**What and who for**
A folding multirotor drone for power-line inspection. The customer rents drones to line crews, who unpack, fly and repack them several times a day with little training.

**Targets**
- Payload: 15 kg under the belly, with power and data, and at least 350 mm above the ground.
- Mass: 18.4 kg ready to fly, with battery and both stabilised cameras, without belly payload.
- Lift: at least 1.4 times the full weight.
- Hover: 20 minutes with the cameras only, 10 minutes with full payload.
- Electrical: 44.4 V nominal, to suit the fleet's chargers; 5.5 kW.
- Open size: at most 1.9 m across the turning rotors, either way, and 0.8 m high.
- View: each camera looks all round, straight down and 30° up. The landing gear stays out of its level line of sight in flight.
- Landing: twice the full weight, shared by the feet.
- Weather: IP54.
- Folding, battery change and removal of the cameras: by hand, without tools.

**Must carry**
- Corona camera: 156 × 112 × 71 mm, 0.875 kg, with a 1/4-20 UNC thread, 7 mm deep, in the middle of its top and bottom.
- Zoom and thermal camera: about 135 × 94 × 101 mm, 0.8 kg, with two M3 threads, 77 mm apart, in each side.

**Making it**
- 100 a year.
- We are a machining and small-series plastics shop. We can't lay up composite shells, and assembly is by hand.

## Design

**What the brief asks of the structure**

I estimate 20.3 kg ready to fly. With 15 kg of payload that is 35.3 kg, or 346 N. For 1.4 times that weight the rotors must lift 485 N. The frame is sized for the 560 N that the chosen rotors can give. A landing at twice the full weight puts 173 N on each of four feet.

**Lifting 35 kg on 5.5 kW**

1. *Four rotors of 29 inches.* Each carries 87 N on a disc of 0.425 m². Ideal power is 87^1.5 / √(2 × 1.225 × 0.425) = 0.80 kW. At 60% overall efficiency, four need 5.3 kW. Power rises as the rotor shrinks, so 26-inch rotors would need 5.9 kW. Six 24-inch rotors also fit within 1.9 m, but their total disc area is only 3% larger, and they bring two more arms, hinges and locks.

2. *Direct drive at 120 rpm/V.* Full-load hover takes about 3.4 N·m at 3,500 rpm, against 3.5 rated. That leaves only 3%, so the windings' temperature must be measured in this hover. Lift of 140 N a rotor takes 4,450 rpm, which is 37 V of back EMF, and the full peak torque of 5.5 N·m. The motors hang below the arms. The antennas stand on top, 128 mm from the motor's axis and so inside the 368 mm rotor radius; blades above the arm would strike them.

3. *Twelve 29 Ah pouch cells in series.* They give 44.4 V and 1.29 kWh, and weigh 12 × 0.455 = 5.5 kg. At 125 A they run at 4.3 C, against a rating of 10 C. The connector is rated for 240 A.

**Folding without tools**

4. *Two booms fold up, and two arms fold on to each boom.* Legs and cameras hang under the booms, so folding down would drive them together below the hub. The price is that rotor lift tries to fold the boom. Two rotors at 140 N, 365 mm from the boom pivot, make 102 N·m. A sliding collar about 51 mm from the pivot holds this with 2 kN.

5. *Cam levers on sliding collars.* A loose pin gets lost in rental use. These collars stay on the boom or arm and clamp out the play. There are two on the booms and four on the arms, all milled from 7075-T6. One left open, or shut before it is home, lets its boom or arm fold in flight, so sensors must block the rotors until all are home and shut. Where they sit, and how their leads get there, has still to be worked out.

6. *The arm pivots turn in two aluminium cheeks.* One rotor makes 140 N × 0.432 m = 60 N·m. Across cheeks 37 mm apart that is 1.6 kN. On an 8 mm bush in a 3 mm cheek, less its 0.3 mm chamfer, the bearing pressure is about 76 MPa.

**Carbon stiffness without laying up shells**

7. *Boom: a bought carbon tube, 33 × 29 mm, inside moulded shells.* Where it leaves the root fitting it carries 74 N·m, or 52 MPa on a section modulus of 1,424 mm³. An aluminium tube of this size would weigh 78 g instead of 45 g. Upper and lower shell are the same moulding.

8. *Arm: moulded PA6-GF30 halves with carbon tape caps.* At the neck the plastic alone has a bending stiffness of about 120 N·m² (6 GPa × 20,500 mm⁴). Caps 1 mm thick add roughly 700. At the end of the root's spigot they carry 45 N·m, about 90 MPa. They lap 55 mm along the metal spigot, and a wound tape holds the seam shut there.

**Two cameras that see past the aircraft**

9. *One camera at each boom end.* A belly position would compete with the payload. The tilt axes lie 195 and 185 mm below the boom axis. The stowed feet reach no lower than about 150 mm, so level sight lines pass under them.

10. *Direct-drive gimbals.* Turning the corona camera in tilt (0.0021 kg·m²) to 120°/s in 0.1 s takes 0.045 N·m. A 5 mm balance error adds 0.043 N·m. The motor is rated for 0.16 N·m. Each head hangs on eight rubber dampers with safety ties, and comes off at a bayonet ring.

**Legs that retract and still take a hard landing**

11. *Bent steel tube, 14 × 1 mm, hardened to 42 HRC.* The foot stands 260 mm sideways from the socket's mouth. Ignoring the stay wire, 173 N gives 45 N·m and 363 MPa. Aluminium 6061-T6 of this size would yield at about 276 MPa.

12. *A knee that locks 2° past centre.* A push on the foot then doesn't reach the lead screw. One gearmotor and an M6 screw raise each pair. I estimate 90 N at the nut, or 0.057 N·m at 25% efficiency. The thrust washer adds about 0.03 (90 N × 0.1 × 3.3 mm). Together that is over the 0.07 rated, though under the 0.2 peak: the gearmotor must be stronger unless its heating over a stroke proves harmless. The pairs overlap under the hub, so the left one rises first.

**A battery that can't go on wrong**

13. *Guide pins, then blades, then latches.* Two 20 mm pins centre the pack before its contacts meet. Four latches each have two 19 N/mm springs, drawn 2 mm: 76 N a latch, 304 N in all. The live contacts are shrouded in the pack.

**Making 100 a year**

- Moulded: boom shells, arm halves and lamp lenses, each needed 400 times a year. They part without side cores.
- Sintered PA12: hub housing, battery case, antenna feet and covers. They have many bosses and are needed in small numbers.
- Milled: hinges, collars, hub frame and gimbal links. Inside corners are rounded for the cutters.
- Laser-cut: cheeks, battery sides, damper plates, foam and gaskets.
- Turned: pins, shafts and bushes.
- Bought: motors, blades, speed controllers, cells, cameras, quick releases, latches, carbon tube and tape.

**Cables**

- Each arm's power pair, CAN cable and antenna coax run through the bores of boom and arm, with foam plugs at the bulkhead and arm root.
- Gimbal harnesses pass through 5.5 mm hollow shafts; end stops keep them from winding up.

**Assembly and service**

1. Build the hub on its belly plate: electronics, cross frame, housing, hatch. Leave the top open.
2. Bond each boom, pin it in its lug and shut its collar.
3. Bond each arm, fit motor, propeller, speed controller and antenna, then pin it to the boom.
4. Add leg drives and legs, then gimbal mounts and heads.
5. Plug the leads from booms and bays into the power board and screw down the deck.
6. Build the battery on the bench, set it on the deck, then screw on the four latches and shut them.

An arm's leads run unbroken into the hub, so changing an arm means opening the deck.

**Check against the brief**

- Payload of 15 kg: to be tested. Power, CAN and Ethernet are at the belly, which stands 419 mm above the ground, against 350: met. A payload wider than about 240 mm may meet the stowed legs. Is that width enough?
- Mass of 18.4 kg: missed. The estimate is 20.3 kg, 10% over; moulded shells and steel legs are the price of laying up no carbon shells. Bought carbon shells alone can't win that back, as the moulded ones weigh roughly 1.1 kg in all. Will you accept 20.3 kg?
- Lift: 545 / 346 = 1.6 times full weight by calculation; to be tested. The full 560 N would draw about 250 A through a 240 A connector, so the flight controller caps the draw at 240 A. This lift lasts only seconds, as each motor's windings then take 67 A against 44 rated.
- Hover: on 80% of the charge, 26 minutes at 2.35 kW and 11 minutes at 5.5 kW; to be tested.
- Electrical: 44.4 V met; the fleet's chargers still need a lead that fits the pack's blade socket. The rotors' 5.3 kW, 0.05 for electronics and cameras and up to 0.13 at the payload's outlet make 5.5, the whole limit; to be tested. If it is exceeded, the outlet's 3 A must come down.
- Open size: met, 1.68 × 1.67 m across the rotors (limit 1.9) and 684 mm to the rod antennas (limit 800).
- View all round: missed. Pan stops at 160° each way, which leaves 40° blind toward the hub. A wider stop wouldn't clear it, as the other camera hangs in the middle of that gap.
- View straight down: met, 110°. View 30° up: met outboard, as the tilt reaches 45°; missed to the sides, where the view passes the rotors. Legs clear of the level sight line: met in hover, by about 20 mm at the zoom lens; near the pan limit, a lean of a few degrees can bring a foot in. May the crew turn the aircraft for these last two and for the 40° gap?
- Camera fit: met. The 1/4-20 screws enter 6 mm of the 7 mm threads, and the M3 screws sit 77 mm apart.
- Landing: to be tested. The tube has margin, 363 MPa against a yield of over 1,100, but the socket and bracket see the same moment, and their stress at the pins has still to be worked out.
- IP54: to be tested. Hub, pack and pods are sealed. On the leg drives, silicone seals the motor's cover and the holes for its leads, grease fills the 0.1 mm gap round the lead screw's hub, and the boards are to be lacquered. The gimbal motors are to get lacquered windings and boards but no seals, as rubbing seals would disturb the picture. These motors and the greased gaps are the likely weak points.
- Battery, cameras, booms and arms by hand: met. Legs by hand: missed. They fold only by their motors, with the booms level and the aircraft held up. A stand under the belly must come with the aircraft and carry it meanwhile. It has to be 440 mm high, which lifts the feet 21 mm, and at most 300 mm along the booms and 200 mm across, which clears the swinging legs; it must be tested for steadiness. Each lead screw needs a hand knob, tested for effort, and the motor's cable loop must make room for it.
- 100 a year: the processes suit it.

Two more weak spots remain. One side of each boom collar is slit, so its clamp screw takes about half of the 2 kN. On the M4 screw that is 114 MPa; on an M3 it would be 199 MPa. The bending of the collar's ears comes on top, so this needs a load test, with repeated loads for fatigue: if the screw breaks, the boom folds in flight. With the booms up, the stowed legs reach about 190 mm below the hub and add to the folded height, so the transport case must carry the aircraft by its belly.

The sensors on the collars, the hand knobs and the stand are not in the model that follows yet. All three hold up its release, and so does the load test of the boom collars.

design.py (build123d, millimetres) builds the pieces and their assembly, and ends with product, the parts list, where each made piece names the folder of its shop programs. Its other words: bodies: what moves as one, the first standing still; joins: how the copies of a body hold; joints: a tree, each at 0 in the pose drawn; stops: copies that meet at the end of a range; loops: pins that close a linkage; couples: gears, screws, belts and cables; cables: drawn only; order: each copy with the way it comes from, and how far; show: about six seconds of the product at work; limbs: a latch, tab or flap that bends as part of its piece; carries: the load of its use; yearly: how many are made in a year; spec: the ratings, loads, sizes and flows of such a product; drives: what moves each axis; tools: tool points with their payload; balances: it walks, flies, swims or balances. Part 1 of 5:

FILE: design.py
"""HERA folding quadcopter, fitted for power-line inspection."""

import contextlib
import functools
import math
from bisect import bisect
from collections import defaultdict

from build123d import *


# ---- Axes. The hub's origin is the middle of the boom axis; a boom's is its pivot; an arm's is its pivot.
BOOM_Z = 452  # boom axis above the floor
BOOM_PIVOT = 106  # from the middle of the hub
BOOM_FOLD = 90  # upward
ARM_PIVOT = (246, 50)  # on the boom
ARM_SWEEP = 74  # from the boom's line; the arm folds on to 180
ARM_LEN = 432  # pivot to motor
MOTOR_TOP, MOTOR_LEAN = 0, 2  # the motor's seat, and its lean toward the junction
BLADE_PIVOT = 35  # from the motor's shaft; 29 inch propeller
LEG_PIVOT = (249, 35, -37)  # on the boom
LEG_SPLAY, LEG_LEAN = 20, 9.5  # fore and aft, and outboard
LEG_FOLD = {"left": 85, "right": 80}  # the pairs overlap under the hub: the left rises first and comes down last
PAN_X = 397  # on the boom
GIMBAL_DROP = {"Corona": 116, "Zoom": 106}  # pan motor's face to the roll and tilt axes; each camera clears its arm at every roll and tilt
GIMBAL_RANGES = {"Pan": (-160, 160), "Roll": (-45, 45), "Tilt": (-45, 110)}

# ---- Hub
HUB_HALF, HUB_END, HUB_WALL, HUB_CORNER = 75, 100, 2.5, 6
HUB_FLOOR, BELLY_T, BELLY_SKIN = -22.5, 10.5, 2
DECK_Z, DECK_T, DECK_SKIN = 62.5, 3, 1.2
FOAM_T, FOAM_GAP = 1, 0.7  # closed-cell gaskets and the spacers between the cells: free, and squeezed
HUB_TOP = DECK_Z - FOAM_GAP
HUB_POST = (60, 78)  # spacers between belly and deck
HUB_FACETS = [(HUB_FLOOR, 43, 15), (33, 61, 7), (44, 69, 5), (HUB_TOP, 69, 5)]  # height, half width of the end panel, how far its facets fall back
HATCH_W, HATCH_H, HATCH_Z = 73, 53, 10.5
HATCH_CATCH, HATCH_TAB, HATCH_TAB_T = 11, 30, 1.25  # depth of the ledges behind which its tabs snap; their width and thickness
HATCH_RIM = 0.9  # round the gasket; it lands on the housing's ledge
HATCH_GRIP, HATCH_GRIP_H, HATCH_GRIP_DEPTH = (23.5, 26.5, 30.5), 24, 4  # nail slot: end of its undercut, and its two edges
BADGE_SCREW_Z = 47
FRAME_HALF, FRAME_GAP, FRAME_FLOOR, FRAME_DECK = 26, 20.5, 3, 20  # outside, inside, floor, height inside the hub
LUG_TOP, LUG_END, BULKHEAD, HARNESS_HOLE = 35, 146, (75, 80), 24
TONGUE_END, TONGUE_HALF, TONGUE_TOP = 168, 23, -8
FRAME_SCREW, TRAY_SCREW = (55, 10), (30, 23.25)
PAYLOAD_HOLES, PAYLOAD_THREAD = (20, 12), 6.5  # centre payload mount, four blind M4
OUTLET, OUTLET_NOSE, OUTLET_SCREW = (20, 44, 8), (14, 24), 17.5  # its sealed socket for supply and data, flush in the belly
TRAY_T = 2
VENTS, VENT_Z, VENT_D = (-4, 0, 4), 4.5, 2.5  # in each end of the belly
BELLY_BEVEL, VENT_RECESS, VENT_L = 7, (30, 4.5, 7.5), 3  # under each end panel; width, depth and height of the recess in it; the porous plugs
SEAL_T, SEAL_GRIP, SEAL_HOLE = 3, 0.5, 2.2  # foam plugs round the cables, their oversize and their least hole
PILOT_AT, PILOT_HOLES = (0, -20), (14, 37)  # flight controller on its tray
BAY_UNITS = {"Computer": ((0, -60), (88, 56, 26)), "Radio": ((-22, 58), (54, 44, 18)), "Ethernet switch": ((30, 58), (38, 44, 14))}  # place and size
BAY_FOOT = 6  # their screws, in from the corners
POWER_BOARD, POWER_BOARD_Y, POWER_BOARD_GAP = (104, 92), 50, 15  # hangs under the deck
POWER_BOARD_HOLES = (31, 41)
SOCKET_Y, SOCKET = 86, (48, 12)  # battery connector
CONTACTS = {"plus": (8, 14, 20), "minus": (-8, -14, -20), "present": (2.2,), "data": (-2.2,)}  # along the product's x, on plug and socket alike
POWER_BLADE, SIGNAL_BLADE, BLADE_PLAY = (2.4, 6.4, 11), (0.8, 4, 8), 0.4  # thick, wide, and high above the deck; the signals meet last
POWER_HOLE, SIGNAL_HOLE, BOARD_T = 3, 1.2, 1.6
GUIDE_D, GUIDE_H, GUIDE_PLAY = 5, 20, 0.15  # two tapered pins lead the battery on to its plug
GUIDES = {(46, 92.8): 0, (-64.5, 92.8): 0.6}  # place, and float along x: one enters a round hole and the other a slot
LATCH_Y, LATCH_Z = 50, 56
LATCH_HOLES, LATCH_REACH, CATCH_HOLES = (-6.5, -17), 13.2, (6, 4.25)  # toggle latch 40 and its catch plate
LATCH_PIVOT, LATCH_BAIL, LATCH_OPEN = 5, (-4, 3.6), 130  # height of its lever's pivot; place of its bail's pivot
LATCH_W, LATCH_LEVER_W, LATCH_SHEET, LATCH_WIRE, LATCH_SPRING = 17.8, 9.4, 0.8, 1.8, (4.4, 11)  # each leg of the bail has a spring in a barrel of this size
ANCHOR, ANCHOR_PAD, ANCHOR_SCREW = (64, 11, 33), (8, 35, 54), 67.5  # behind each latch: inner face, width and foot; its pad through the housing
CLINCH = (6.3, 1.5, 4.2, 0.9)  # nuts in the battery's sides: body and shank

# ---- Battery; its origin is the middle of its underside
PACK_H, PACK_LID, PACK_WALL, PACK_SIDE = 146.5, 5, 2.5, 1.2
PACK_LID_SKIN, PACK_LID_POCKET, PACK_LID_RIB = 2.5, (37, 54), 11  # the ribs carry the pack from its finger pockets and notches
PACK_FLOOR, PACK_RIM, PACK_SEAM, PACK_LIFT = 3, 11, 131, 30
PACK_SCREW = (37, 4.8)
PACK_SIDE_SCREWS = [(y, z) for y in (-91, 91) for z in (45, 122)] + [(-44, 137), (44, 137)]
PACK_FOOT_SCREWS, PACK_NOTCHES = [(-91, 5), (91, 5)], (9, 3, 13)  # the sides' lowest screws; size and pitch of the notches over each top screw
PACK_WINDOW = (164, 100, 72)  # behind each side plate: length, height, middle
GRIP_W, GRIP_Z, GRIP_DEPTH, GRIP_WALL = 56, 132.5, 16, 1.5  # a finger pocket under the lid at each side
CELL, CELL_COUNT, CELL_Y = (10.5, 160, 120), 12, -8  # 29 Ah pouch cells in series
CELL_PITCH, CELL_ROOM = CELL[0] + FOAM_GAP, 1.2  # a foam spacer takes up each cell's tolerance and swelling; room at each side of the stack
CELL_TABS, TAB_T, TAB_L, TAB_FOLD = (65, 105), 0.6, 11.6, (4.6, 7.4, 1.6)  # heights above the cell's foot; start, end and depth of the fold that keeps strain off the solder
TAB_W, TAB_PLAY = {"plus": 20, "minus": 17}, 0.4  # a plus tab does not enter a minus slot
PAD_T, SIDE_PAD_T = 2, 10  # the side pads are squeezed by 30%
BLOCK_PAD_T, BLOCK_PAD_GAP = 3, 2.1  # firm foam before and on the cells: free, and squeezed
END_PAD, END_RIBS, END_RIB_T = (132, 102), (24, 46, 68, 90, 112), 2.5  # ribs in the case's front press this pad, and so the cells on to the kerb and the comb
KERB_T, KERB_TOP, COMB_FOOT, COMB_SLOT = 4, 40, 104, 3  # behind the cells: a kerb on the base, and teeth from the lid between the upper tabs
TOP_PAD, TOP_PAD_Y, TOP_RIB_T, GUSSETS = (132, 12), (-62, 66), 2.5, (-48, -24, 24, 48)  # two ribs under the lid press these pads
DRAIN_X, GUTTER = 53, (6, 1.5)  # the base drains to the rear through two porous plugs
PLUG_SEAL, PLUG_SEAL_T, PLUG_SEAL_SEAT = (58, 21), 3, 2  # foam ring round the plug, squeezed by a third
PACK_BOARD, PACK_BOARD_Y, PACK_BOARD_Z = (138, 132), 80, 12  # management board: size, back, lower edge
PACK_BOARD_SCREW = (56, 18)
FUSE_AT, FUSE, FUSE_PITCH, FUSE_HOLE = (-40, -42), (10, 18, 7), 16, 2.2  # on the management board
SWITCH_AT, SWITCH_PATCH, SWITCH_H, THERMAL_PAD_T = (38.75, -43.25), (26.5, 43), 2, 2  # the MOSFETs on that board, and the pad on them
SINK, SINK_Z, SINK_T, SINK_SCREW = (124, 64), 42, 2, (56.5, 26)  # their heat sink, on the rear wall
SINK_FINS, SINK_FIN, SINK_PITCH = 18, (1.5, 6), 5.7
BEZEL = (69, 38, 118.5)  # half widths at top and bottom, and its lower edge
DISPLAY, DISPLAY_Z, DISPLAY_GAP = (65, 12), 135.5, 7
BUTTON_X, BUTTON, BUTTON_ROOT = -23.5, (13, 10), 15
MEMBRANE_T, MEMBRANE_LAP = 0.5, 2  # a clear polyurethane skin over key and window, bonded to the bezel all round
LAMP_X, LAMP_PITCH, LAMP = 13, 7, (3.5, 8)
DISPLAY_BOARD, DISPLAY_SCREW, DISPLAY_LEAD, SENSOR_LEAD = (86, 16), 39, -3, 17

# ---- Boom; here a carbon tube carries the load inside shells of moulded PA6-GF30
SHELL = 2.5
BOOM_HALF, BOOM_H, BOOM_R, BOOM_DRAFT = 20, 19.5, 11, 1  # the collar's seat, on the root
NECK_HALF, NECK_H = 19.6, 19.1  # the shells, over which the collar slides freely
BOOM_START, NECK_START, FLARE, FORK = 22, 66, 120, 226
FORK_H, FORK_END, FORK_LOBE = 22.5, 275, 13
BOOM_ROWS = [(FLARE, NECK_HALF, NECK_H, BOOM_R), (128, NECK_HALF, NECK_H, BOOM_R), (150, 26, 20, 10), (175, 37, 21.5, 7), (198, 48, FORK_H, 4), (FORK, 58, FORK_H, 2)]  # x, half width, half height, corner
SCOOP = 33.4  # the folded arm lies against this wall
SPAR, SPAR_D, SPAR_BORE, SPAR_LAP, SPAR_GLUE = (70, 218), 33, 29, 32, 0.1  # its ends; each is bonded over a spigot
ROOT_END, ROOT_EAR, ROOT_BORE = SPAR[0] + SPAR_LAP, 12, 24
ROOT_POCKET = (24, 33, 58)  # from the fork into the collar's seat: width, height and floor
NOSE_HALF, NOSE_WINDOW = 16, (230, 20)  # the junction block reaches the spar; place and size of the cables' way out to the arms
PIVOT_PLAY, PIVOT_SINK = 0.04, 2
BOOM_BUSH, ARM_BUSH = (21, 12, 6), (13, 8, 5)  # flange, journal, screw
BUSH_FLANGE = 1.5
CHEEK_Z, CHEEK_T = 17, 3
ARC_SCREWS = [(x, side * y) for x, y in ((224, 7), (228, 20), (235, 30)) for side in (-1, 1)]
BLOCK_SCREWS = [(x, side * 19) for x in (245, 257.5) for side in (-1, 1)]
BLOCK_DOWELS, DOWEL_D = [(268.5, side * 19) for side in (-1, 1)], 4  # they line up the two cheeks
DOWEL_HOLE, DOWEL_SLOT = 4.02, (5, 4.04)  # in each cheek; the slot points at the hole, and takes up the dowels' distance
SLEEVE_D = 7  # a metal sleeve carries each structural screw through the plastic
CABLE_WAY = 11  # a bushed hole for cables
BLOCK_WAY, COAX_WAY, MOUNT_SCREW = (CABLE_WAY, -5), (3.5, -6.5, 7), (11, -9)  # cable way (size, height); fin's coax (size, y, z); gimbal mount (y, z)
HORN_T, HORN_H, HORN_LEAD = 4, 18, 2.5
WING_Y, WING_H = 41, 22  # beyond WING_Y the block is so high; its shoulders over the horns stop the collars

# ---- Sliding collars with cam levers
BOOM_COLLAR, BOOM_COLLAR_W, BOOM_COLLAR_SLIDE = 40, 25, 37
ARM_COLLAR, ARM_COLLAR_W, ARM_COLLAR_SLIDE = 36, 14, 50
COLLAR_WALL, COLLAR_PLAY = 2.5, 0.05
CLAMP_Y, CLAMP_END, CLAMP_SLIT, CLAMP_THREAD = 26.5, 31.5, (2, 4), -7
BOOM_CLAMP_TOP, BOOM_CLAMP_FOOT, ARM_CLAMP_TOP, ARM_CLAMP_FOOT = 19.5, -11, 17, -6
BOOM_CLAMP, ARM_CLAMP = (4, 7, 16), (3, 6, 14)  # clamp screw, its barrel, and the lever's width; the boom's screw carries half of the collar's load
CAM_RISE, CAM_R, CAM_THROW = 5, 4.2, (0.2, -0.8)  # the throw stands past centre when shut
LEVER_T, LEVER_OPEN = 3, 97
STOP_SIZE = (6, 13, 2.5)

# ---- Arm and pod; moulded PA6-GF30 with carbon spar caps inside
ARM_R, ARM_NECK, ARM_START, ARM_SPIGOT, ARM_BORE = 16.5, 16.3, 52, 108, 21  # the collar grips the root, and slides freely over the neck
ARM_HEAD, ARM_EAR, ARM_HEAD_R = 15, 9, 14
ARM_ROWS = [(ARM_START, ARM_NECK, -ARM_NECK, ARM_NECK, 2), (112, ARM_NECK, -ARM_NECK, ARM_NECK, 2), (150, 17.5, -17.5, 16.5, 2.7), (195, 18, -18.5, 16.5, 3), (235, 18, -12, 22, 3.2), (285, 18, -3, 30, 3.4), (400, 18, -3, 30, 3.4)]  # x, half width, bottom, top, fullness
CAP_SPAN, CAP_ARC, CAP_PLY, CAP_GLUE = (ARM_START + 0.5, 284), 45, 1, 0.1  # spar caps, lapped on the root's spigot: ends, angle to each side, thickness, bond line
WRAP_END, WRAP_T = 112, 0.5  # carbon tape wound round the neck, flush with the shells
WEEP_X, ARM_STOP_SIZE = 195, (6, 10, 2.5)  # the arm's lowest point; the saddle that ends the collar's travel
POD_TOP, POD_MID = 31, 13.5
POD_FILLET, POD_NECK, KEEL_RUNOUT = SHELL / 2, ARM_LEN - 49, 20  # inside, round the pod's floor; from POD_NECK the arm's keel rises into that floor at this angle
POD_ROWS = [(-4, -46, 45, 43, 17), (11, -58, 55, 46, 19), (16, -58, 55, 46, 19), (24, -58, 44, 36, 15), (POD_TOP, -58, 35, 26, 12)]  # z, tail, nose, half width, half width of the nose
LID_X, LID, LID_T = ARM_LEN - 12, (90, 44), 2
LID_FIN, LID_FIN_PITCH, LID_FINS = (62, 1.2, 3), 4.4, 9  # cooling ribs
GASKET_T, GASKET_GAP = 1, 0.8  # free, and with the lid screwed down
LID_SCREW, POD_WINDOW = (37.5, 10), (62, 38)
ESC, ESC_SCREW = (56, 32, 13), 22
LENS, LENS_X = (36, 14), ARM_LEN + 45
MOTOR_D, MOTOR_H, MOTOR_BASE = 89, 41, 5.5
MOTOR_PCD, PROP_PCD, MOTOR_PLATE, MOTOR_LEADS = 40, 23, (74, 3), -29
ANTENNA_X, ANTENNA_SEAT, ANTENNA_SCREW = 304, 30, 14
ROD_D, ROD_PIVOT, ROD_TOP = 12, 18, 202  # above the seat
ROD_EYE, ROD_CHEEK, ROD_NUT = 4.7, 11, 9  # from its middle: its eye's flat, the pedestal's side, the nut's seat
ROD_TONGUE, ROD_STEM = (3.6, 4.2), (4.9, 3.5)  # of its knuckle: thickness and radius; its stem, and how far that enters the arm
ROD_FOOT, ROD_SIDE_SCREW = 13, 6  # half width of the pedestal's foot, and height of the screw in it
GNSS_D, GNSS_BASE, GNSS_TOP = 34, 9, 88
FIN_AT, FIN_H, FIN_SCREWS = (251, -16), 70, (21, 63)
FIN_ROWS = [(10, -22, 29, 12), (16, -17, 21, 9), (FIN_H, -7, 21, 6)]  # height, inboard and outboard edge, half width
TIE_X, TIE_FOOT, TIE_LOOPS = 135, (170, -67), {1: (39, -15), -1: (-60, 22)}  # on the arm; under the blades; its inner and outer side on each hand of arm

# ---- Propeller; its origin is the face of the motor's bell
PROP_PLATE, PROP_HUB_D, PROP_STUB, PROP_STUB_L, PROP_POST = 4, 32, 8, 8.8, 5
PROP_PILOT = (10, 2)  # on the bell
BLADE_ROOT, BLADE_ROOT_T, BLADE_WASHER = 20, 6.5, 1.6
BRIDGE_T, BRIDGE_DROP, BRIDGE_W = 2.5, 4, 12
# x, leading edge, trailing edge, pitch, thickness
BLADE_ROWS = [(0, 8, -8, 0, 5, 0.5), (12, 9, -9, 0, 5, 0.5), (30, 10, -11, 7, 4.8, 0.55), (48, 11, -20, 16, 4.5, 0.7), (66, 12, -37, 21, 4.4, 0.84), (82, 12, -50, 22, 4.4, 0.88), (130, 12, -43, 17, 4.2, 0.88), (200, 11, -33, 12, 3.6, 0.88), (270, 9, -23, 10, 2.8, 0.88), (315, 7, -17, 8, 2.2, 0.85), (333, -2, -12, 8, 1.6, 0.7)]

# ---- Legs; tempered steel tube
LEG_D, LEG_WALL, LEG_BEND = 14, 1, 56
LEG_HIP, LEG_KNEE, LEG_FOOT = 78, (297, 140, -161), (322, 302)  # along the socket; on the boom
FOOT_D, FOOT_L, FOOT_GRIP, TIP_D, TIP_L = 16.5, 22, 13, 9, 9
SOCKET_W, SOCKET_L, SOCKET_BORE, SOCKET_FORK, SOCKET_HEEL = 17, 45, 23, 11, 8
SOCKET_CLAMP = (12, -38)
LEG_LUG, LEG_PIN, LEG_WASHER, PIN_PLAY, GRIND_STOCK = 7, 6, 0.5, 0.05, 0.1
CRANK, CRANK_ANGLE, LINK_W, LINK_T, LINK_TAIL = 18, 24, 10, 3, (11.5, 6)  # the tail: its reach past the knee, and its top
ROCKER_AT, ROCKER, ROCKER_T, ROCKER_EYE = (-36, -14.5), 18, 4, 6  # its pivot, in the leg's plane; its arm
OVER_CENTRE, KNEE_STOP, STOP_SPRING_PIN = 2, (9, -0.5), (3, 6, 0.6)  # degrees of the rocker when locked; the spring pin in it that stops the link's tail
PRESSED_PIN = LEG_PIN + 0.02  # the knee's two pins, which stand out of the rocker and the keel
KNEE_PLAY = 0.1  # degrees of the leg that the play of its pins gives as the knee passes centre
SLOT_ANGLE, SLOT_SPAN, SLOT_W = 44, (7.9, 15.3), 4.2  # in the rocker, from its arm and its pivot
PIN_HEAD, ROCKER_PIN_SEAT, NUT_LINE = 7.2, 11, -5.5  # the nut's pins run at this height in the legs' planes
SWIVEL_SHANK, SWIVEL_COLLAR, SWIVEL_FLATS = (4, 5.5), (5, 0.8), 4  # of the nut's pins: diameter and length; across the flats
BRACKET = (-8, 14)  # its faces, from the leg pivot
BRACKET_HALF, BRACKET_FOOT, BRACKET_WALL, BRACKET_SEAT, COVER_SCREW = 15, -64, 3.5, 10.5, (26, -27)
KEEL_END, KEEL_TAPER, KEEL_EAR, KEEL_WINDOW = -43, (-12, -35), 5.5, (14, 20, -23)  # it carries the rockers; their pins' wall; length, width and place of its window
SCREW_Z, SCREW_D, SCREW_PITCH, SCREW_HUB, SCREW_END = -47, 6, 1, 9, -52.5  # lead screw, in line with the nut's pins
SCREW_FLANGE, SET_SCREW_AT, THRUST_PLATE, THRUST_WASHER = (12, 1.5), 3.5, (17, 5), (4.2, 9, 1)
NUT_FACES, NUT_TOP, NUT_FOOT, NUT_ARM = (-4, 4), 6.5, -7, 6.6  # from its pins and the screw
GEARMOTOR_D, GEARMOTOR_L, GEARMOTOR_PCD, GEARMOTOR_PILOT = 22, 50, 17, (12, 2)
COVER_END, BUSH_AT, MOTOR_COVER_END, COVER_WALL = -58, -53.8, 54, 1.8
COVER_PANEL, COVER_SIDE_SCREW = (24, 38), (47, -32)  # a raised panel and a screw on each flank of the motor's cover
LEG_BOARD, LEG_BOARD_AT, LEG_BOARD_SCREW = (42, 26), (-31, -37), (14.5, 10)
LEG_WAYS = [(0, -27), (7.5, -59.7)]  # for the supply and the motor's leads
LOOP_Z, LOOP_D = (-30, -56), 8
STAY_AT, STAY_W, STAY_GLUE, STAY_BOSS = 26, 14, 0.2, (18, 8)  # the boss: its reach from the tube's axis, and its width
STAY_D, STAY_EYE_T, STAY_EYE_L = 2, 2, 18

# ---- Gimbals
MOUNT_Z, MOUNT_W, MOUNT_H, MOUNT_FLOOR, MOUNT_FOOT, MOUNT_HOLES = -17, 38, 13, 2.5, 6, (18, 11)
DAMPER_T, DAMPER_BEND, DAMPER_TILT = 2, 2, 30
DAMPER_L, DAMPER_D, DAMPER_NECK, DAMPER_PAIR = 12, 14, 7, 8.5
DAMPER_PAD, DAMPER_ARM, DAMPER_HOLE = (24, 33), 16, 15  # pad; arm's width; hole from the bend
DAMPER_AT = (77, -47)  # lower seat of a damper: radius, height on the boom
TETHER, TETHER_SLACK = (2.5, 1), 2  # a cable tie through each pair of dampers catches the gimbal
PAN_TOP, PAN_BASE_H = -36, 10  # under the lower damper plate; the pan motor's housing
RELEASE_T, RELEASE_LUG, RELEASE_TURN, RELEASE_KEY = 4, (22.5, 2, 40), 45, (24, 10, 2.5)  # bayonet socket and plug; radius, height and angle of the lugs; the contact block
RELEASE_RING, RELEASE_RIBS, RELEASE_TAB, RELEASE_LEVER = (24, 7.5, 17.5), 24, (11, 5.5), (9, 10, 20)  # lock ring: radius, and its height without and with a ribbed skirt
PAN_BACK = PAN_TOP - 2 * RELEASE_T - PAN_BASE_H  # the pan motor's back
HEAD_DROP = {"Corona": 20, "Zoom": 10}  # a head is clear of its lock ring after so far
CAN_D, CAN_L, CAN_FLANGE, CAN_END, CAN_BORE = 42, 25, 4.5, 3.5, 39.5
CAN_PCD, CAN_PILOT, CAN_PILOT_H, CAN_TUBE = 36.5, 32, 4.5, 19
CAN_HOLES, SHAFT_D, SHAFT_BORE, SHAFT_HEAD = (10, 5.5), 8, 5.5, (11, 2)
LINK_WAY = 7  # the harness leaves each shaft by a bushed hole
SHAFT_THREAD, SHAFT_END, SHAFT_NUT = 8, -3.9, (-3.5, -1.5)  # M8 x 0.75, and the faces of its nut
SHAFT_NUT_D, ENCODER_BORE = 11, 6
STOP_PIN, STOP_BAND, STOP_OVER = (2, 6), (17.8, 5.3), 6.5  # end stops: pin in the base; inner radius and foot of the sector in the bell; degrees from the range's end to the sector
CAN_BEARINGS, BEARING_W, CAN_STACK = (0.5, 15.5), 5, (8, 10)  # 688 bearings; stator stack: start and length
ENCODER_D, ENCODER_SCREW, ENCODER_T, PHASE_WAY = 31, 13, 1, 2.5
EYE_T, EYE_TAB, EYE_SCREWS, EYE_NOTCH, CAP_T = 10, 38, (26, 33.5), -50, 2
NOTCH = (5, 4.5)  # width and depth, for the harness
PAN_ARM_W, YOKE_H, YOKE_T = 22, 22, 6
CRADLE_W, CRADLE_T, CRADLE_SCREW, CRADLE_BAR = 18, 6, 38.5, 6
CRADLE_GROOVE, GYRO, GYRO_AT = (4.4, 3), (12, 10, 2.6), 25  # the harness's way behind the drive side, and the inertial sensor in it
CORONA = (156, 112, 71)
ZOOM, ZOOM_RISE = (126, 92, 90), 5  # the middle of its case lies above the tilt axis
ZOOM_WINDOWS = [(-14, 12, 46), (24, -12, 30)]  # y, z and size, for colour zoom and thermal
ROLL_OFFSET = 9  # each camera hangs so far beside the roll axis, to balance the tilt motor
GIMBALS = {"Corona": (114, 104, CORONA[1] / 2), "Zoom": (94, 90, ZOOM[1] / 2)}  # pan axis to roll motor; roll motor to tilt axis; camera's half width

# ---- Fasteners. Each machine screw that has no lock nut goes in with medium threadlocker, and so do the gimbal motors' nuts.
PITCH = {2: 0.4, 2.5: 0.45, 3: 0.5, 4: 0.7, 5: 0.8, 6: 1, 6.35: 1.27, 8: 0.75}
CLEAR = {2: 2.4, 2.2: 2.5, 2.5: 2.9, 2.9: 3.3, 3: 3.4, 4: 4.5, 5: 5.5, 6: 6.6, 6.35: 6.8}
PILOT = {2.2: 1.75, 2.9: 2.3}
UP, DOWN = (Align.CENTER, Align.CENTER, Align.MIN), (Align.CENTER, Align.CENTER, Align.MAX)
CUT = Mode.SUBTRACT
BOTH = (-1, 1)


# ---- Features that many pieces share
def sin(a):
    return math.sin(math.radians(a))


def cos(a):
    return math.cos(math.radians(a))


def facing(at, way):
    """A place whose z points that way."""
    return Location(Plane(at, z_dir=way))


def corners(x, y):
    return [(i * x, j * y) for i in BOTH for j in BOTH]


def both_sides(side):
    """An outline from its half at positive y."""
    return [*side, *[(p[0], -p[1], *p[2:]) for p in side[::-1]]]


def both_ends(side):
    """An outline from its half at positive x."""
    return [*side, *[(-p[0], *p[1:]) for p in side[::-1]]]


def contour(points):
    """A flat face through corners (x, y) or (x, y, radius)."""
    spots, turns = [Vector(p[0], p[1]) for p in points], []
    for k, p in enumerate(points):
        here, r = spots[k], p[2] if len(p) > 2 else 0
        a, b = (spots[k - 1] - here).normalized(), (spots[(k + 1) % len(spots)] - here).normalized()
        half = a.get_angle(b) / 2
        reach = r * cos(half) / sin(half)
        turns.append((here + a * reach, here + (a + b).normalized() * (r / sin(half) - r), here + b * reach) if r else (here,))
    edges = []
    for turn, following in zip(turns, turns[1:] + turns[:1]):
        if len(turn) == 3:
            edges.append(Edge.make_three_point_arc(*turn))
        if (following[0] - turn[-1]).length > 1e-6:
            edges.append(Edge.make_line(turn[-1], following[0]))
    face = Face(Wire(edges))
    return face if face.normal_at().Z > 0 else -face


def prism(points, axis, start, end, mode=Mode.ADD):
    """Extrudes an outline along an axis; the outline is in the other two, in the order x, y, z."""
    plane, way = {"x": (Plane.YZ, 1), "y": (Plane.XZ, -1), "z": (Plane.XY, 1)}[axis]
    extrude(plane.offset(way * start) * contour(points), amount=way * (end - start), dir=plane.z_dir, mode=mode)


def turned(points, mode=Mode.ADD):
    """Revolves an outline (radius, z) about z."""
    revolve(Plane.XZ * contour(points), Axis.Z, mode=mode)


def slab(x, y, z, mode=Mode.ADD):
    """A block between two values on each axis."""
    with Locations(tuple(sum(v) / 2 for v in (x, y, z))):
        Box(*(abs(v[1] - v[0]) for v in (x, y, z)), mode=mode)


def plate(size, radius, z, at=(0, 0), mode=Mode.ADD):
    """A rounded rectangle between two heights."""
    prism([(at[0] + i * size[0] / 2, at[1] + j * size[1] / 2, radius) for i, j in ((1, 1), (-1, 1), (-1, -1), (1, -1))], "z", *z, mode=mode)


def bore(d, depth, lead=0):
    Cylinder(d / 2, depth, align=DOWN, mode=CUT)
    if lead:
        Cone(d / 2, d / 2 + lead, lead, align=DOWN, mode=CUT)


def tapped(d, depth):
    """A blind thread, with the tap drill going on three pitches."""
    bore(d, depth)
    bore(round(d - PITCH[d], 2), depth + 3 * PITCH[d])


def sunk(d, depth):
    """A clearance hole for an ISO 10642 head."""
    bore(CLEAR[d], depth, 1.12 * d - CLEAR[d] / 2)


def between(rows, x):
    """The row at x, on curves that pass through the given rows and never overshoot them."""
    rates = [[(v - u) / (b[0] - a[0]) for u, v in zip(a, b)] for a, b in zip(rows, rows[1:])]
    slopes = [rates[0], *([2 * p * q / (p + q) if p * q > 0 else 0 for p, q in zip(a, b)] for a, b in zip(rates, rates[1:])), rates[-1]]
    k = min(max(bisect([r[0] for r in rows], x) - 1, 0), len(rows) - 2)
    h = rows[k + 1][0] - rows[k][0]
    t = (x - rows[k][0]) / h
    return [(1 + 2 * t) * (1 - t) ** 2 * a + t * (1 - t) ** 2 * h * p + t * t * (3 - 2 * t) * b + t * t * (t - 1) * h * q for a, b, p, q in zip(rows[k], rows[k + 1], slopes[k], slopes[k + 1])]


def stations(start, end, count):
    return [start + (end - start) * k / (count - 1) for k in range(count)]


def closed_curve(points):
    return Face(Wire([Edge.make_spline([Vector(p) for p in points], periodic=True, parameters=list(range(len(points) + 1)))]))


# ---- Hub
def make_cross_frame():
    """One channel through the hub; its ends are the lugs in which the booms lie."""
    floor, stop = HUB_FLOOR + FRAME_FLOOR, BOOM_PIVOT - BOOM_H
    with BuildPart() as frame:
        prism(both_ends([(TONGUE_END, HUB_FLOOR), (TONGUE_END, TONGUE_TOP), (LUG_END, TONGUE_TOP), (LUG_END, 6), (131, 17, 40), (102, LUG_TOP, 30), (HUB_HALF - 4, LUG_TOP), (HUB_HALF - 4, FRAME_DECK)]), "y", -FRAME_HALF, FRAME_HALF)
        plate((2 * BULKHEAD[0], 2 * FRAME_GAP), 6.5, (floor, LUG_TOP), mode=CUT)
        for end in BOTH:
            trough = [(TONGUE_END, FRAME_GAP), (BULKHEAD[1], FRAME_GAP, 6.2), (BULKHEAD[1], 8, 6.2), (stop, 8)]  # the pad between its corners stops the folded boom
            prism([(end * x, *rest) for x, *rest in both_sides(trough)], "z", floor, LUG_TOP, CUT)
            for side in BOTH:
                slab((end * LUG_END, end * TONGUE_END), (side * TONGUE_HALF, side * FRAME_HALF), (HUB_FLOOR, 0), CUT)
                with Locations(facing((end * BOOM_PIVOT, side * FRAME_HALF, 0), (0, side, 0))):
                    bore(BOOM_BUSH[1], FRAME_HALF - FRAME_GAP, 0.4)
            prism([(end * 8, -12, 7), (end * 64, -12, 7), (end * 64, 10, 7), (end * 8, 10, 7)], "y", -FRAME_HALF, FRAME_HALF, CUT)  # cable windows
            plate((42, 26), 6.5, (HUB_FLOOR, floor), (end * 26, 0), CUT)  # lightening, and the way of the payload's leads
            with Locations(facing((end * stop, 0, 0), (end, 0, 0))):
                bore(HARNESS_HOLE, stop - BULKHEAD[0])
        with Locations(*[(x, y, floor) for x, y in corners(*FRAME_SCREW)]):
            bore(CLEAR[4], FRAME_FLOOR)
        with Locations(*[(x, y, FRAME_DECK) for x, y in corners(*TRAY_SCREW)]):
            tapped(3, 7)
    return frame.part


def bay_screws(unit):
    (x, y), size = BAY_UNITS[unit]
    return [(x + k * (size[0] / 2 - BAY_FOOT), y + k * (size[1] / 2 - BAY_FOOT)) for k in BOTH]


def make_belly_plate():
    """Floor of the hub, heat sink of the computer and the radio, and seat of the centre payload."""
    bottom, (wide, deep, high) = HUB_FLOOR - BELLY_T, VENT_RECESS
    with BuildPart() as belly:
        extrude(hub_plan(*HUB_FACETS[0]), amount=-BELLY_T)
        chamfer(belly.edges().group_by(Axis.Z)[0], 2)
        for end in BOTH:
            prism([(end * (HUB_END - BELLY_BEVEL), bottom), (end * HUB_END, bottom), (end * HUB_END, bottom + BELLY_BEVEL)], "x", -HUB_HALF, HUB_HALF, CUT)
            plate((wide, 4 * deep), 3.2, (bottom, bottom + high), (0, end * (HUB_END + deep)), CUT)
            prism([(x, end * y, r) for x, y, r in both_ends([(70, 28, 6), (70, 68, 6), (51, 68, 3), (51, 92, 6)])], "z", bottom + BELLY_SKIN, HUB_FLOOR, CUT)  # a bay fore and aft
        for x, width in ((0, 28), (-37.5, 25), (37.5, 25), (-65.5, 11), (65.5, 11)):
            plate((width, 48), 5.2, (bottom + BELLY_SKIN, HUB_FLOOR), (x, 0), CUT)
        with Locations(*[(x, y, HUB_FLOOR) for x, y in corners(*FRAME_SCREW)]):
            bore(4, BELLY_T)
        with Locations(*[facing((x, y, bottom), (0, 0, -1)) for x, y in corners(*PAYLOAD_HOLES)]):
            tapped(4, PAYLOAD_THREAD)
        plate([size + 0.4 for size in OUTLET_NOSE], 3.2, (bottom, HUB_FLOOR), mode=CUT)
        with Locations(*[facing((x, y, bottom), (0, 0, -1)) for x, y in corners(*HUB_POST) + [(0, end * OUTLET_SCREW) for end in BOTH]]):
            sunk(3, BELLY_T)
        with Locations(*[facing((x, y, bottom), (0, 0, -1)) for unit in BAY_UNITS for x, y in bay_screws(unit)]):
            bore(CLEAR[3], BELLY_SKIN)
        with Locations(*[facing((x, end * (HUB_END - deep), bottom + VENT_Z), (0, end, 0)) for x in VENTS for end in BOTH]):
            bore(VENT_D, VENT_L + 1)  # each bay breathes and weeps through porous plugs
    return belly.part


def make_payload_socket():
    """Its origin is on its face; the contacts lie deep in their holes."""
    with BuildPart() as socket:
        plate(OUTLET_NOSE, 3, (0, BELLY_SKIN))
        plate(OUTLET[:2], 4, (BELLY_SKIN, BELLY_SKIN + OUTLET[2]))
        with GridLocations(4, 3.4, 2, 6):
            Cylinder(0.8, 6, align=UP, mode=CUT)
        with Locations(*[(0, end * OUTLET_SCREW, BELLY_SKIN) for end in BOTH]):
            Cylinder(1.5, OUTLET[2] - 1, align=UP, mode=CUT)
    return socket.part


def hub_plan(z, panel, fall, wall=0):
    side = [(panel - wall / 2, wall - HUB_END), (HUB_HALF - wall, fall + wall - HUB_END)]
    return Plane.XY.offset(z) * contour(both_ends(side + [(x, -y) for x, y in side[::-1]]))


def make_hub_housing():
    """The faceted walls between belly plate and deck."""
    with BuildPart() as housing:
        loft([hub_plan(*row) for row in HUB_FACETS], ruled=True)
        loft([hub_plan(*row, HUB_WALL) for row in HUB_FACETS], ruled=True, mode=CUT)
        for x, y in corners(*HUB_POST):  # eyes that locate the walls on the spacers
            for z in (HUB_FLOOR, HUB_TOP - 4):
                slab((x - math.copysign(5, x), math.copysign(HUB_HALF - 1, x)), (y - 5, y + 5), (z, z + 4))
            with Locations((x, y, DECK_Z)):
                bore(6.8, DECK_Z - HUB_FLOOR)
        wide, low, high = ANCHOR_PAD
        with Locations(*[(x, y, low - 0.2) for x, y in corners(HUB_HALF, LATCH_Y)]):  # windows for the latches' anchors
            Box(2 * HUB_WALL, wide + 0.4, high - low + 0.4, align=UP, mode=CUT)
        slab((-HUB_HALF, HUB_HALF), (-FRAME_HALF - 0.3, FRAME_HALF + 0.3), (HUB_FLOOR, LUG_TOP + 0.1), CUT)
        slab((-HATCH_W / 2 - 4, HATCH_W / 2 + 4), (1 - HUB_END, 5 - HUB_END), (HATCH_Z - HATCH_H / 2 - 3, BADGE_SCREW_Z + 4))  # the hatch's frame
        prism(hatch_outline(1.2), "y", -HUB_END, 2 + FOAM_GAP - HUB_END, CUT)
        prism(hatch_outline(-3), "y", -HUB_END, 5 - HUB_END, CUT)
        for side in BOTH:
            slab((side * (HATCH_W / 2 - 3), side * HATCH_W / 2), (4 - HUB_END, HATCH_CATCH - HUB_END), (HATCH_Z - HATCH_TAB / 2, HATCH_Z + HATCH_TAB / 2))
        slab((-HUB_HALF, HUB_HALF), (-HUB_END, 0.5 - HUB_END), (HUB_FACETS[2][0], HUB_FACETS[2][0] + 0.8), CUT)  # panel line
        with Locations(facing((0, -HUB_END, BADGE_SCREW_Z), (0, -1, 0))):
            bore(PILOT[2.2], 5)
    return housing.part


def make_latch_anchor():
    """Takes a latch's pull straight to the deck; its origin is on the hub's axis, abreast of the latch."""
    (back, wide, foot), (pad, low, high) = ANCHOR, ANCHOR_PAD
    with BuildPart() as anchor:
        slab((back, HUB_HALF - HUB_WALL), (-wide / 2, wide / 2), (foot, DECK_Z))
        slab((back, HUB_HALF), (-pad / 2, pad / 2), (low, high))
        with Locations(*[facing((HUB_HALF, 0, LATCH_Z + hole), (1, 0, 0)) for hole in LATCH_HOLES]):
            tapped(2.5, 6)
        with Locations((ANCHOR_SCREW, 0, DECK_Z)):
            tapped(3, 6.5)
    return anchor.part


def make_hub_gasket():
    with BuildPart() as gasket:
        extrude(hub_plan(0, *HUB_FACETS[-1][1:]), amount=FOAM_T)
        extrude(hub_plan(0, *HUB_FACETS[-1][1:], HUB_WALL), amount=FOAM_T, mode=CUT)
    return gasket.part


def hatch_outline(grow):
    return [(i * (HATCH_W / 2 + grow), HATCH_Z + j * (HATCH_H / 2 + grow), 5 + grow) for i, j in ((1, 1), (-1, 1), (-1, -1), (1, -1))]


def make_hatch():
    """Opens the computer's bay; a sprung tab at each side snaps behind a ledge and squeezes the gasket; its ramp lets go at a pull of 15 N in the nail slot."""
    edge = HATCH_W / 2 - 3.2
    with BuildPart() as hatch:
        prism(hatch_outline(0), "y", -HUB_END, 2 + FOAM_GAP - HUB_END)
        prism(hatch_outline(-HATCH_RIM), "y", 2 - HUB_END, 2 + FOAM_GAP - HUB_END, CUT)
        chamfer(hatch.edges().group_by(Axis.Y)[0], 0.6)
        prism([(27, HATCH_Z - 14), (33, HATCH_Z - 17), (33, HATCH_Z + 17), (27, HATCH_Z + 14)], "y", -HUB_END, 0.8 - HUB_END, CUT)  # finger recess
        (under, lip, far), z = HATCH_GRIP, (HATCH_Z - HATCH_GRIP_H / 2, HATCH_Z + HATCH_GRIP_H / 2)
        slab((under - 1, far + 1), (2 - HUB_END, HATCH_GRIP_DEPTH + 1 - HUB_END), (z[0] - 1, z[1] + 1))
        prism([(x, y - HUB_END) for x, y in ((lip, 0), (far, 0), (far, HATCH_GRIP_DEPTH), (under, HATCH_GRIP_DEPTH), (under, 1.4), (lip, 1.4))], "z", *z, CUT)
        for side in BOTH:
            tab = [(edge, 2), (edge, HATCH_CATCH - 0.25), (edge + 0.7, HATCH_CATCH + 0.8), (edge + 0.7, HATCH_CATCH + 1.1), (edge - 0.2, HATCH_CATCH + 3), (edge - HATCH_TAB_T, HATCH_CATCH + 3), (edge - HATCH_TAB_T, 2)]
            prism([(side * x, y - HUB_END) for x, y in tab], "z", HATCH_Z - HATCH_TAB / 2, HATCH_Z + HATCH_TAB / 2)
    return hatch.part


def make_hatch_gasket():
    with BuildPart() as gasket:
        for grow, mode in ((-HATCH_RIM - 0.1, Mode.ADD), (-3, CUT)):
            prism([(x, z - HATCH_Z, r) for x, z, r in hatch_outline(grow)], "z", 0, FOAM_T, mode)
    return gasket.part


# The cables' lanes through boom and arm: size and height. Each arm's four lie beside the middle of the boom, and the others in it
LANES, LANE_Y = {"red": (4.4, 5.6), "black": (4.4, 0.2), "signal": (2.6, -4.3), "coax": (2.5, -7.8)}, 5.5
MID_LANES = {"leg": (3, -7.3), "gimbal": (4, -2.8), "network": (2.5, 1.5), "fin": (2, 6)}


def cable_seal(d, ways):
    """A foam plug with a hole for each cable; it is slit to them and bedded in sealant, which also fills a spare hole."""
    with BuildPart() as seal:
        Cylinder((d + SEAL_GRIP) / 2, SEAL_T, align=UP)
        for y, (size, z) in ways:
            with Locations((y, z, SEAL_T)):
                bore(max(size, SEAL_HOLE), SEAL_T)
    return seal.part


def make_boom_seal():
    return cable_seal(HARNESS_HOLE, [*[(side * LANE_Y, lane) for side in BOTH for lane in LANES.values()], *[(0, lane) for lane in MID_LANES.values()]])


def make_arm_seal():
    return cable_seal(ARM_BORE, [(0, lane) for lane in LANES.values()])


def power_board_screws():
    return [(x, POWER_BOARD_Y + y) for x, y in corners(*POWER_BOARD_HOLES)]


def deck_screws():
    return corners(*HUB_POST) + corners(ANCHOR_SCREW, LATCH_Y)


def make_guide_pin():
    """Its point finds the battery from 3 mm aside, its taper centres it before the blades enter, and its foot holds it across the deck."""
    r = GUIDE_D / 2
    with BuildPart() as pin:
        turned([(0, 0), (r, 0), (r, 4), (r - 0.35, GUIDE_H - 5), (0.6, GUIDE_H), (0, GUIDE_H)])
        with Locations(facing((0, 0, 0), (0, 0, -1))):
            tapped(3, 6)
    return pin.part


def make_deck_plate():
    with BuildPart() as deck:
        plate((2 * HUB_HALF, 2 * HUB_END), HUB_CORNER, (0, DECK_T))
        for size, at in [*[((27, 69), at) for at in corners(48.5, 36.5)], ((54, 74), (0, 39)), ((54, 69), (0, -36.5)), ((106, 20), (0, -85))]:  # pockets in its underside
            plate(size, 5.2, (0, DECK_T - DECK_SKIN), at, CUT)
        plate((SOCKET[0] + 0.4, SOCKET[1] + 0.4), 2.2, (0, DECK_T), (0, SOCKET_Y), CUT)
        with Locations(*[(x, y, DECK_T) for x, y in deck_screws() + power_board_screws()], *[facing((x, y, 0), (0, 0, -1)) for x, y in GUIDES]):
            sunk(3, DECK_T)
    return deck.part


def make_avionics_tray():
    with BuildPart() as tray:
        plate((72, 96), 6, (0, TRAY_T), (0, -18))
        plate((18, 56), 5, (0, TRAY_T), PILOT_AT, CUT)
        with Locations(*[(x, y, TRAY_T) for x, y in corners(*TRAY_SCREW)], *[(PILOT_AT[0] + x, PILOT_AT[1] + y, TRAY_T) for x, y in corners(*PILOT_HOLES)]):
            bore(CLEAR[3], TRAY_T)
    return tray.part


def bare_board(size, screws, d, thickness=BOARD_T, pins=(), slots=()):
    """Pins are (x, y, hole), and the slots for the cells' tabs (x, y, length)."""
    with BuildPart() as board:
        plate(size, 2, (0, thickness))
        for x, y, hole in (*[(*at, d) for at in screws], *pins):
            with Locations((x, y, thickness)):
                bore(hole, thickness)
        for x, y, length in slots:
            with BuildSketch(), Locations((x, y)):
                SlotOverall(length, TAB_T + TAB_PLAY, rotation=90)
            extrude(amount=thickness, mode=CUT)
    return board.part

def contacts():
    """Place along the product's x, use, blade and solder hole of each contact of the battery's connector."""
    return [(x, use, *((POWER_BLADE, POWER_HOLE) if len(places) > 1 else (SIGNAL_BLADE, SIGNAL_HOLE))) for use, places in CONTACTS.items() for x in places]


def make_power_board():
    return bare_board(POWER_BOARD, corners(*POWER_BOARD_HOLES), 3.2, pins=[(x, SOCKET_Y - POWER_BOARD_Y, hole) for x, _, _, hole in contacts()])


def make_flight_controller():
    with BuildPart() as unit:
        plate((36, 84), 3, (0, 12))
        plate((36, 36), 3, (12, 30))  # the damped sensor cube
        with Locations(*[(x, y, 6) for x, y in corners(*PILOT_HOLES)]):
            bore(3, 6)
    return unit.part


def make_bay_unit(unit):
    (x, y), size = BAY_UNITS[unit]
    with BuildPart() as case:
        plate(size[:2], 3, (0, size[2]))
        with Locations((0, 0, size[2])), GridLocations(6, 1, int(size[0] // 6) - 2, 1):
            Box(3, size[1] - 8, 3, align=DOWN, mode=CUT)  # cooling ribs
        with Locations(*[(i - x, j - y, 6) for i, j in bay_screws(unit)]):
            bore(3, 6)
    return case.part


def make_battery_socket():
    """The live half: its sprung contacts lie deep in slots, and its face is flush with the battery's underside."""
    with BuildPart() as socket:
        plate((SOCKET[0], 2 * (SOCKET_Y - PACK_BOARD_Y - BOARD_T)), 1, (0, PACK_BOARD_Z + 11))
        for x, _, (thick, wide, high), _ in contacts():
            with Locations((x, 0, 0)):
                Box(thick + 2 * BLADE_PLAY, wide + 2 * BLADE_PLAY, high + 1, align=UP, mode=CUT)
    return socket.part


def make_battery_plug():
    """The aircraft's half, which is dead until the battery is on; its origin is level with the deck."""
    with BuildPart() as plug:
        plate(SOCKET, 2, (-POWER_BOARD_GAP - DECK_T, -0.3))
        for x, _, (thick, wide, high), _ in contacts():
            with BuildSketch(Plane.XY.offset(-0.3)), Locations((x, 0)):
                Rectangle(thick, wide)
            extrude(amount=high - 1.7)
            loft([Plane.XY.offset(z) * Pos(x, 0) * contour([(i * u / 2, j * v / 2) for i, j in ((1, 1), (-1, 1), (-1, -1), (1, -1))]) for z, u, v in ((high - 2, thick, wide), (high, thick / 3, wide - 1.6))])
    return plug.part


def make_latch_base():
    """The lever's pivot lies above the origin, and the bail reaches along x."""
    half, ear = LATCH_LEVER_W / 2 - LATCH_SHEET - 0.15, 2.7
    with BuildPart() as base:
        prism(both_sides([(ear, half), (-21, half, 2.5)]), "z", 0, LATCH_SHEET)
        for side in BOTH:
            prism(both_ends([(ear, 0), (ear, LATCH_PIVOT + ear, ear)]), "y", side * (half - LATCH_SHEET), side * half)
            with Locations(facing((0, 0, LATCH_PIVOT), (0, side, 0))):
                Cylinder(1, LATCH_LEVER_W / 2 + 0.1, align=UP)
            with Locations(facing((0, side * (LATCH_LEVER_W / 2 + 0.1), LATCH_PIVOT), (0, side, 0))):
                Cylinder(1.6, 0.6, align=UP)  # the rivet's head
        with Locations(*[(x, 0, LATCH_SHEET) for x in LATCH_HOLES]):
            bore(2.7, LATCH_SHEET)
    return base.part


def make_latch_lever():
    half, top, (x, z) = LATCH_LEVER_W / 2, LATCH_PIVOT + 3.8, LATCH_BAIL
    with BuildPart() as lever:
        with BuildSketch(Plane.XZ):
            for at, r in (((0, LATCH_PIVOT), top - LATCH_PIVOT), (LATCH_BAIL, LATCH_WIRE / 2 + LATCH_SHEET), ((-18, top - LATCH_SHEET), LATCH_SHEET)):
                with Locations(at):
                    Circle(r)
            make_hull()
        extrude(amount=half, both=True)
        prism([(5, 0), (5, top), (0, top), (0, top - LATCH_SHEET), (-20, top - LATCH_SHEET), (-20, 0)], "y", LATCH_SHEET - half, half - LATCH_SHEET, CUT)
        prism([(-17.5, top - LATCH_SHEET), (-21, top - LATCH_SHEET), (-25, top + LATCH_SHEET), (-25, top + 2 * LATCH_SHEET), (-21, top), (-17.5, top)], "y", -half, half)  # finger tab
        for at, d in (((0, half, LATCH_PIVOT), 2.1), ((x, half, z), LATCH_WIRE + 0.1)):
            with Locations(facing(at, (0, 1, 0))):
                bore(d, LATCH_LEVER_W)
    return lever.part


def make_latch_bail():
    """Shut, its two springs are squeezed 2 mm and draw the battery on the deck with 75 N, whatever the tolerances."""
    (x, z), y, end = LATCH_BAIL, (LATCH_W - LATCH_WIRE) / 2, LATCH_REACH + LATCH_WIRE / 2
    tip = LATCH_LEVER_W / 2 - LATCH_SHEET
    with BuildPart() as bail:
        with BuildLine():
            FilletPolyline((x, -tip, z), (x, -y, z), (end, -y, z), (end, y, z), (x, y, z), (x, tip, z), radius=1.5)
        with BuildSketch(Plane((x, -tip, z), z_dir=(0, -1, 0))):
            Circle(LATCH_WIRE / 2)
        sweep()
        with Locations(*[facing((0, side * y, z), (1, 0, 0)) for side in BOTH]):
            Cylinder(LATCH_SPRING[0] / 2, LATCH_SPRING[1], align=UP)
    return bail.part


def make_catch_plate():
    with BuildPart() as catch:
        plate((9.3, 15), 1.2, (0, 0.8), (4.85, 0))
        prism([(1, 0), (-0.8, 0, 0.7), (-0.8, 7.5, 2.4), (1.8, 7.5), (1.8, 6.7), (0, 6.7, 1.6), (0, 0.8), (1, 0.8)], "y", -3.75, 3.75)
        with Locations(*[(CATCH_HOLES[0], side * CATCH_HOLES[1], 0.8) for side in BOTH]):
            bore(2.7, 0.8)
    return catch.part


# ---- Battery
PACK_HALF = HUB_HALF - PACK_SIDE
PACK_INSIDE = (2 * (PACK_HALF - PACK_WALL), 2 * (HUB_END - PACK_WALL))
CATCH_Z = LATCH_Z + LATCH_REACH - DECK_Z - DECK_T
CELL_FRONT, CELL_REAR, CELL_TOP = CELL_Y - CELL[1] / 2, CELL_Y + CELL[1] / 2, PACK_FLOOR + PAD_T + CELL[2]
DRAINS = [facing((side * DRAIN_X, HUB_END, PACK_FLOOR - GUTTER[1] + VENT_D / 2 + 0.1), (0, 1, 0)) for side in BOTH]


def bezel_outline(grow=0):
    return both_ends([(BEZEL[0] + 1.4 * grow, PACK_H), (BEZEL[1] + 0.4 * grow, BEZEL[2] - grow, 16)])


def catch_screws():
    return [(y + side * CATCH_HOLES[1], CATCH_Z + CATCH_HOLES[0]) for y in (-LATCH_Y, LATCH_Y) for side in BOTH]


def make_battery_case():
    """A sleeve, with a window behind each side plate."""
    length, height, middle = PACK_WINDOW
    with BuildPart() as case:
        plate((2 * PACK_HALF, 2 * HUB_END), HUB_CORNER, (0, PACK_H))
        with BuildPart(mode=CUT):  # the cap's seam
            plate((2 * HUB_HALF, 2 * HUB_END + 2), 1, (PACK_SEAM, PACK_SEAM + 0.8))
            plate((2 * PACK_HALF - 1, 2 * HUB_END - 1), HUB_CORNER - 0.5, (PACK_SEAM, PACK_SEAM + 0.8), mode=CUT)
        plate(PACK_INSIDE, HUB_CORNER - PACK_WALL, (0, PACK_H), mode=CUT)
        wall, edge = PACK_WALL - HUB_END, CELL_FRONT - BLOCK_PAD_GAP
        for z in END_RIBS:  # each is bevelled below, to ride over the pad
            prism([(wall, z + END_RIB_T / 2), (edge, z + END_RIB_T / 2), (edge, z - END_RIB_T / 2 + 1), (edge - 1.5, z - END_RIB_T / 2), (wall, z - END_RIB_T / 2)], "x", -END_PAD[0] / 2, END_PAD[0] / 2)
        with Locations(*DRAINS):
            bore(VENT_D, PACK_WALL)
        prism([(i * length / 2, middle + j * height / 2, 10) for i, j in ((1, 1), (-1, 1), (-1, -1), (1, -1))], "x", -HUB_HALF, HUB_HALF, CUT)
        prism(bezel_outline(0.2), "y", -HUB_END, 1 - HUB_END, CUT)
        slab((-DISPLAY_BOARD[0] / 2 - 1, DISPLAY_BOARD[0] / 2 + 1), (-HUB_END, 3 - HUB_END), (DISPLAY_Z - DISPLAY_BOARD[1] / 2 - 1, PACK_H), CUT)
        slab((-HUB_HALF, HUB_HALF), (-GRIP_W / 2 - 2.2, GRIP_W / 2 + 2.2), (GRIP_Z - GRIP_WALL - 0.2, PACK_H), CUT)
        with Locations((-SWITCH_AT[0], HUB_END, PACK_BOARD_MID + SWITCH_AT[1])):  # the heat sink's block passes here
            Box(SWITCH_PATCH[0] + 0.6, 2 * PACK_WALL, SWITCH_PATCH[1] + 0.6, mode=CUT)
        with Locations(*[facing((x, HUB_END, SINK_Z + z), (0, 1, 0)) for x, z in corners(*SINK_SCREW)]):
            Cylinder(3.2, 9, align=DOWN)
            bore(PILOT[2.9], 8.2)
        for side in BOTH:
            with Locations(*[facing((side * PACK_HALF, y, z), (side, 0, 0)) for y, z in PACK_SIDE_SCREWS[:4]]):
                Cylinder(3, 6.6, align=DOWN)
                bore(PILOT[2.2], 5.9)
            for holes, d in ((PACK_SIDE_SCREWS[4:], CLEAR[2.2]), (PACK_FOOT_SCREWS, PILOT[2.2]), (catch_screws(), CLINCH[0] + 0.4)):
                with Locations(*[facing((side * PACK_HALF, y, z), (side, 0, 0)) for y, z in holes]):
                    bore(d, PACK_WALL)
            with Locations(*[facing((end * PACK_SCREW[0], side * HUB_END, PACK_SCREW[1]), (0, side, 0)) for end in BOTH]):
                bore(CLEAR[2.9], PACK_WALL)
    return case.part


def make_battery_base():
    """The tray on which the cells stand; case, sides and management board are screwed to it."""
    half, end, stack = PACK_INSIDE[0] / 2 - 0.2, PACK_INSIDE[1] / 2 - 0.2, (CELL_PITCH * CELL_COUNT - FOAM_GAP) / 2 + CELL_ROOM
    with BuildPart() as base:
        plate((2 * half, 2 * end), HUB_CORNER - PACK_WALL, (0, PACK_RIM + 2))
        slab((-stack, stack), (CELL_FRONT - 0.5, CELL_REAR), (PACK_FLOOR, PACK_RIM + 2), CUT)
        prism([(CELL_REAR, PACK_RIM), (CELL_REAR + KERB_T, PACK_RIM), (CELL_REAR + KERB_T, KERB_TOP), (CELL_REAR + 1.5, KERB_TOP), (CELL_REAR, KERB_TOP - 3)], "x", -END_PAD[0] / 2, END_PAD[0] / 2)
        slab((-stack, stack), (CELL_REAR - GUTTER[0], CELL_REAR), (PACK_FLOOR - GUTTER[1], PACK_FLOOR), CUT)
        with Locations(*DRAINS):
            bore(VENT_D, HUB_END - CELL_REAR)
        slab((-half, half), (PACK_BOARD_Y, end), (PACK_RIM - 2, PACK_RIM + 2), CUT)
        for side in BOTH:  # posts for the board
            slab((side * (PACK_BOARD_SCREW[0] - 5), side * (PACK_BOARD_SCREW[0] + 5)), (PACK_BOARD_Y - 7, PACK_BOARD_Y), (PACK_RIM, PACK_BOARD_SCREW[1] + 5))
        slab((-SOCKET[0] / 2 - 0.2, SOCKET[0] / 2 + 0.2), (PACK_BOARD_Y + BOARD_T - 0.2, 2 * SOCKET_Y - PACK_BOARD_Y - BOARD_T + 0.2), (0, PACK_RIM), CUT)
        plate((PLUG_SEAL[0] + 0.4, PLUG_SEAL[1] + 0.4), 3, (0, PLUG_SEAL_SEAT), (0, SOCKET_Y), CUT)
        for (x, y), drift in GUIDES.items():
            d = GUIDE_D + 2 * GUIDE_PLAY
            plate((8 + 2 * drift, 8), 1.5, (PACK_FLOOR, GUIDE_H + 2.5), (x, y))
            with Locations(*[facing((at, y, 0), (0, 0, -1)) for at in {x - drift, x + drift}]):
                bore(d, GUIDE_H + 1, 1)
            if drift:
                prism([(y + u, z) for u, z in both_ends([(d / 2 + 1, 0), (d / 2, 1), (d / 2, GUIDE_H + 1)])], "x", x - drift, x + drift, CUT)
        with Locations(*[facing((x, math.copysign(end, y), PACK_SCREW[1]), (0, y, 0)) for x, y in corners(PACK_SCREW[0], 1)]):
            bore(PILOT[2.9], 7.4)
        for side, y in corners(1, LATCH_Y):  # walls that close the case's holes for the clinch nuts
            slab((side * stack, side * half), (y - 10, y + 10), (PACK_RIM, PACK_RIM + 5))
        with Locations(*[facing((side * half, y, z), (side, 0, 0)) for side in BOTH for y, z in PACK_FOOT_SCREWS]):
            bore(PILOT[2.2], 3.2)
        with Locations(*[facing((side * PACK_BOARD_SCREW[0], PACK_BOARD_Y, PACK_BOARD_SCREW[1]), (0, 1, 0)) for side in BOTH]):
            bore(PILOT[2.9], 7)
    return base.part
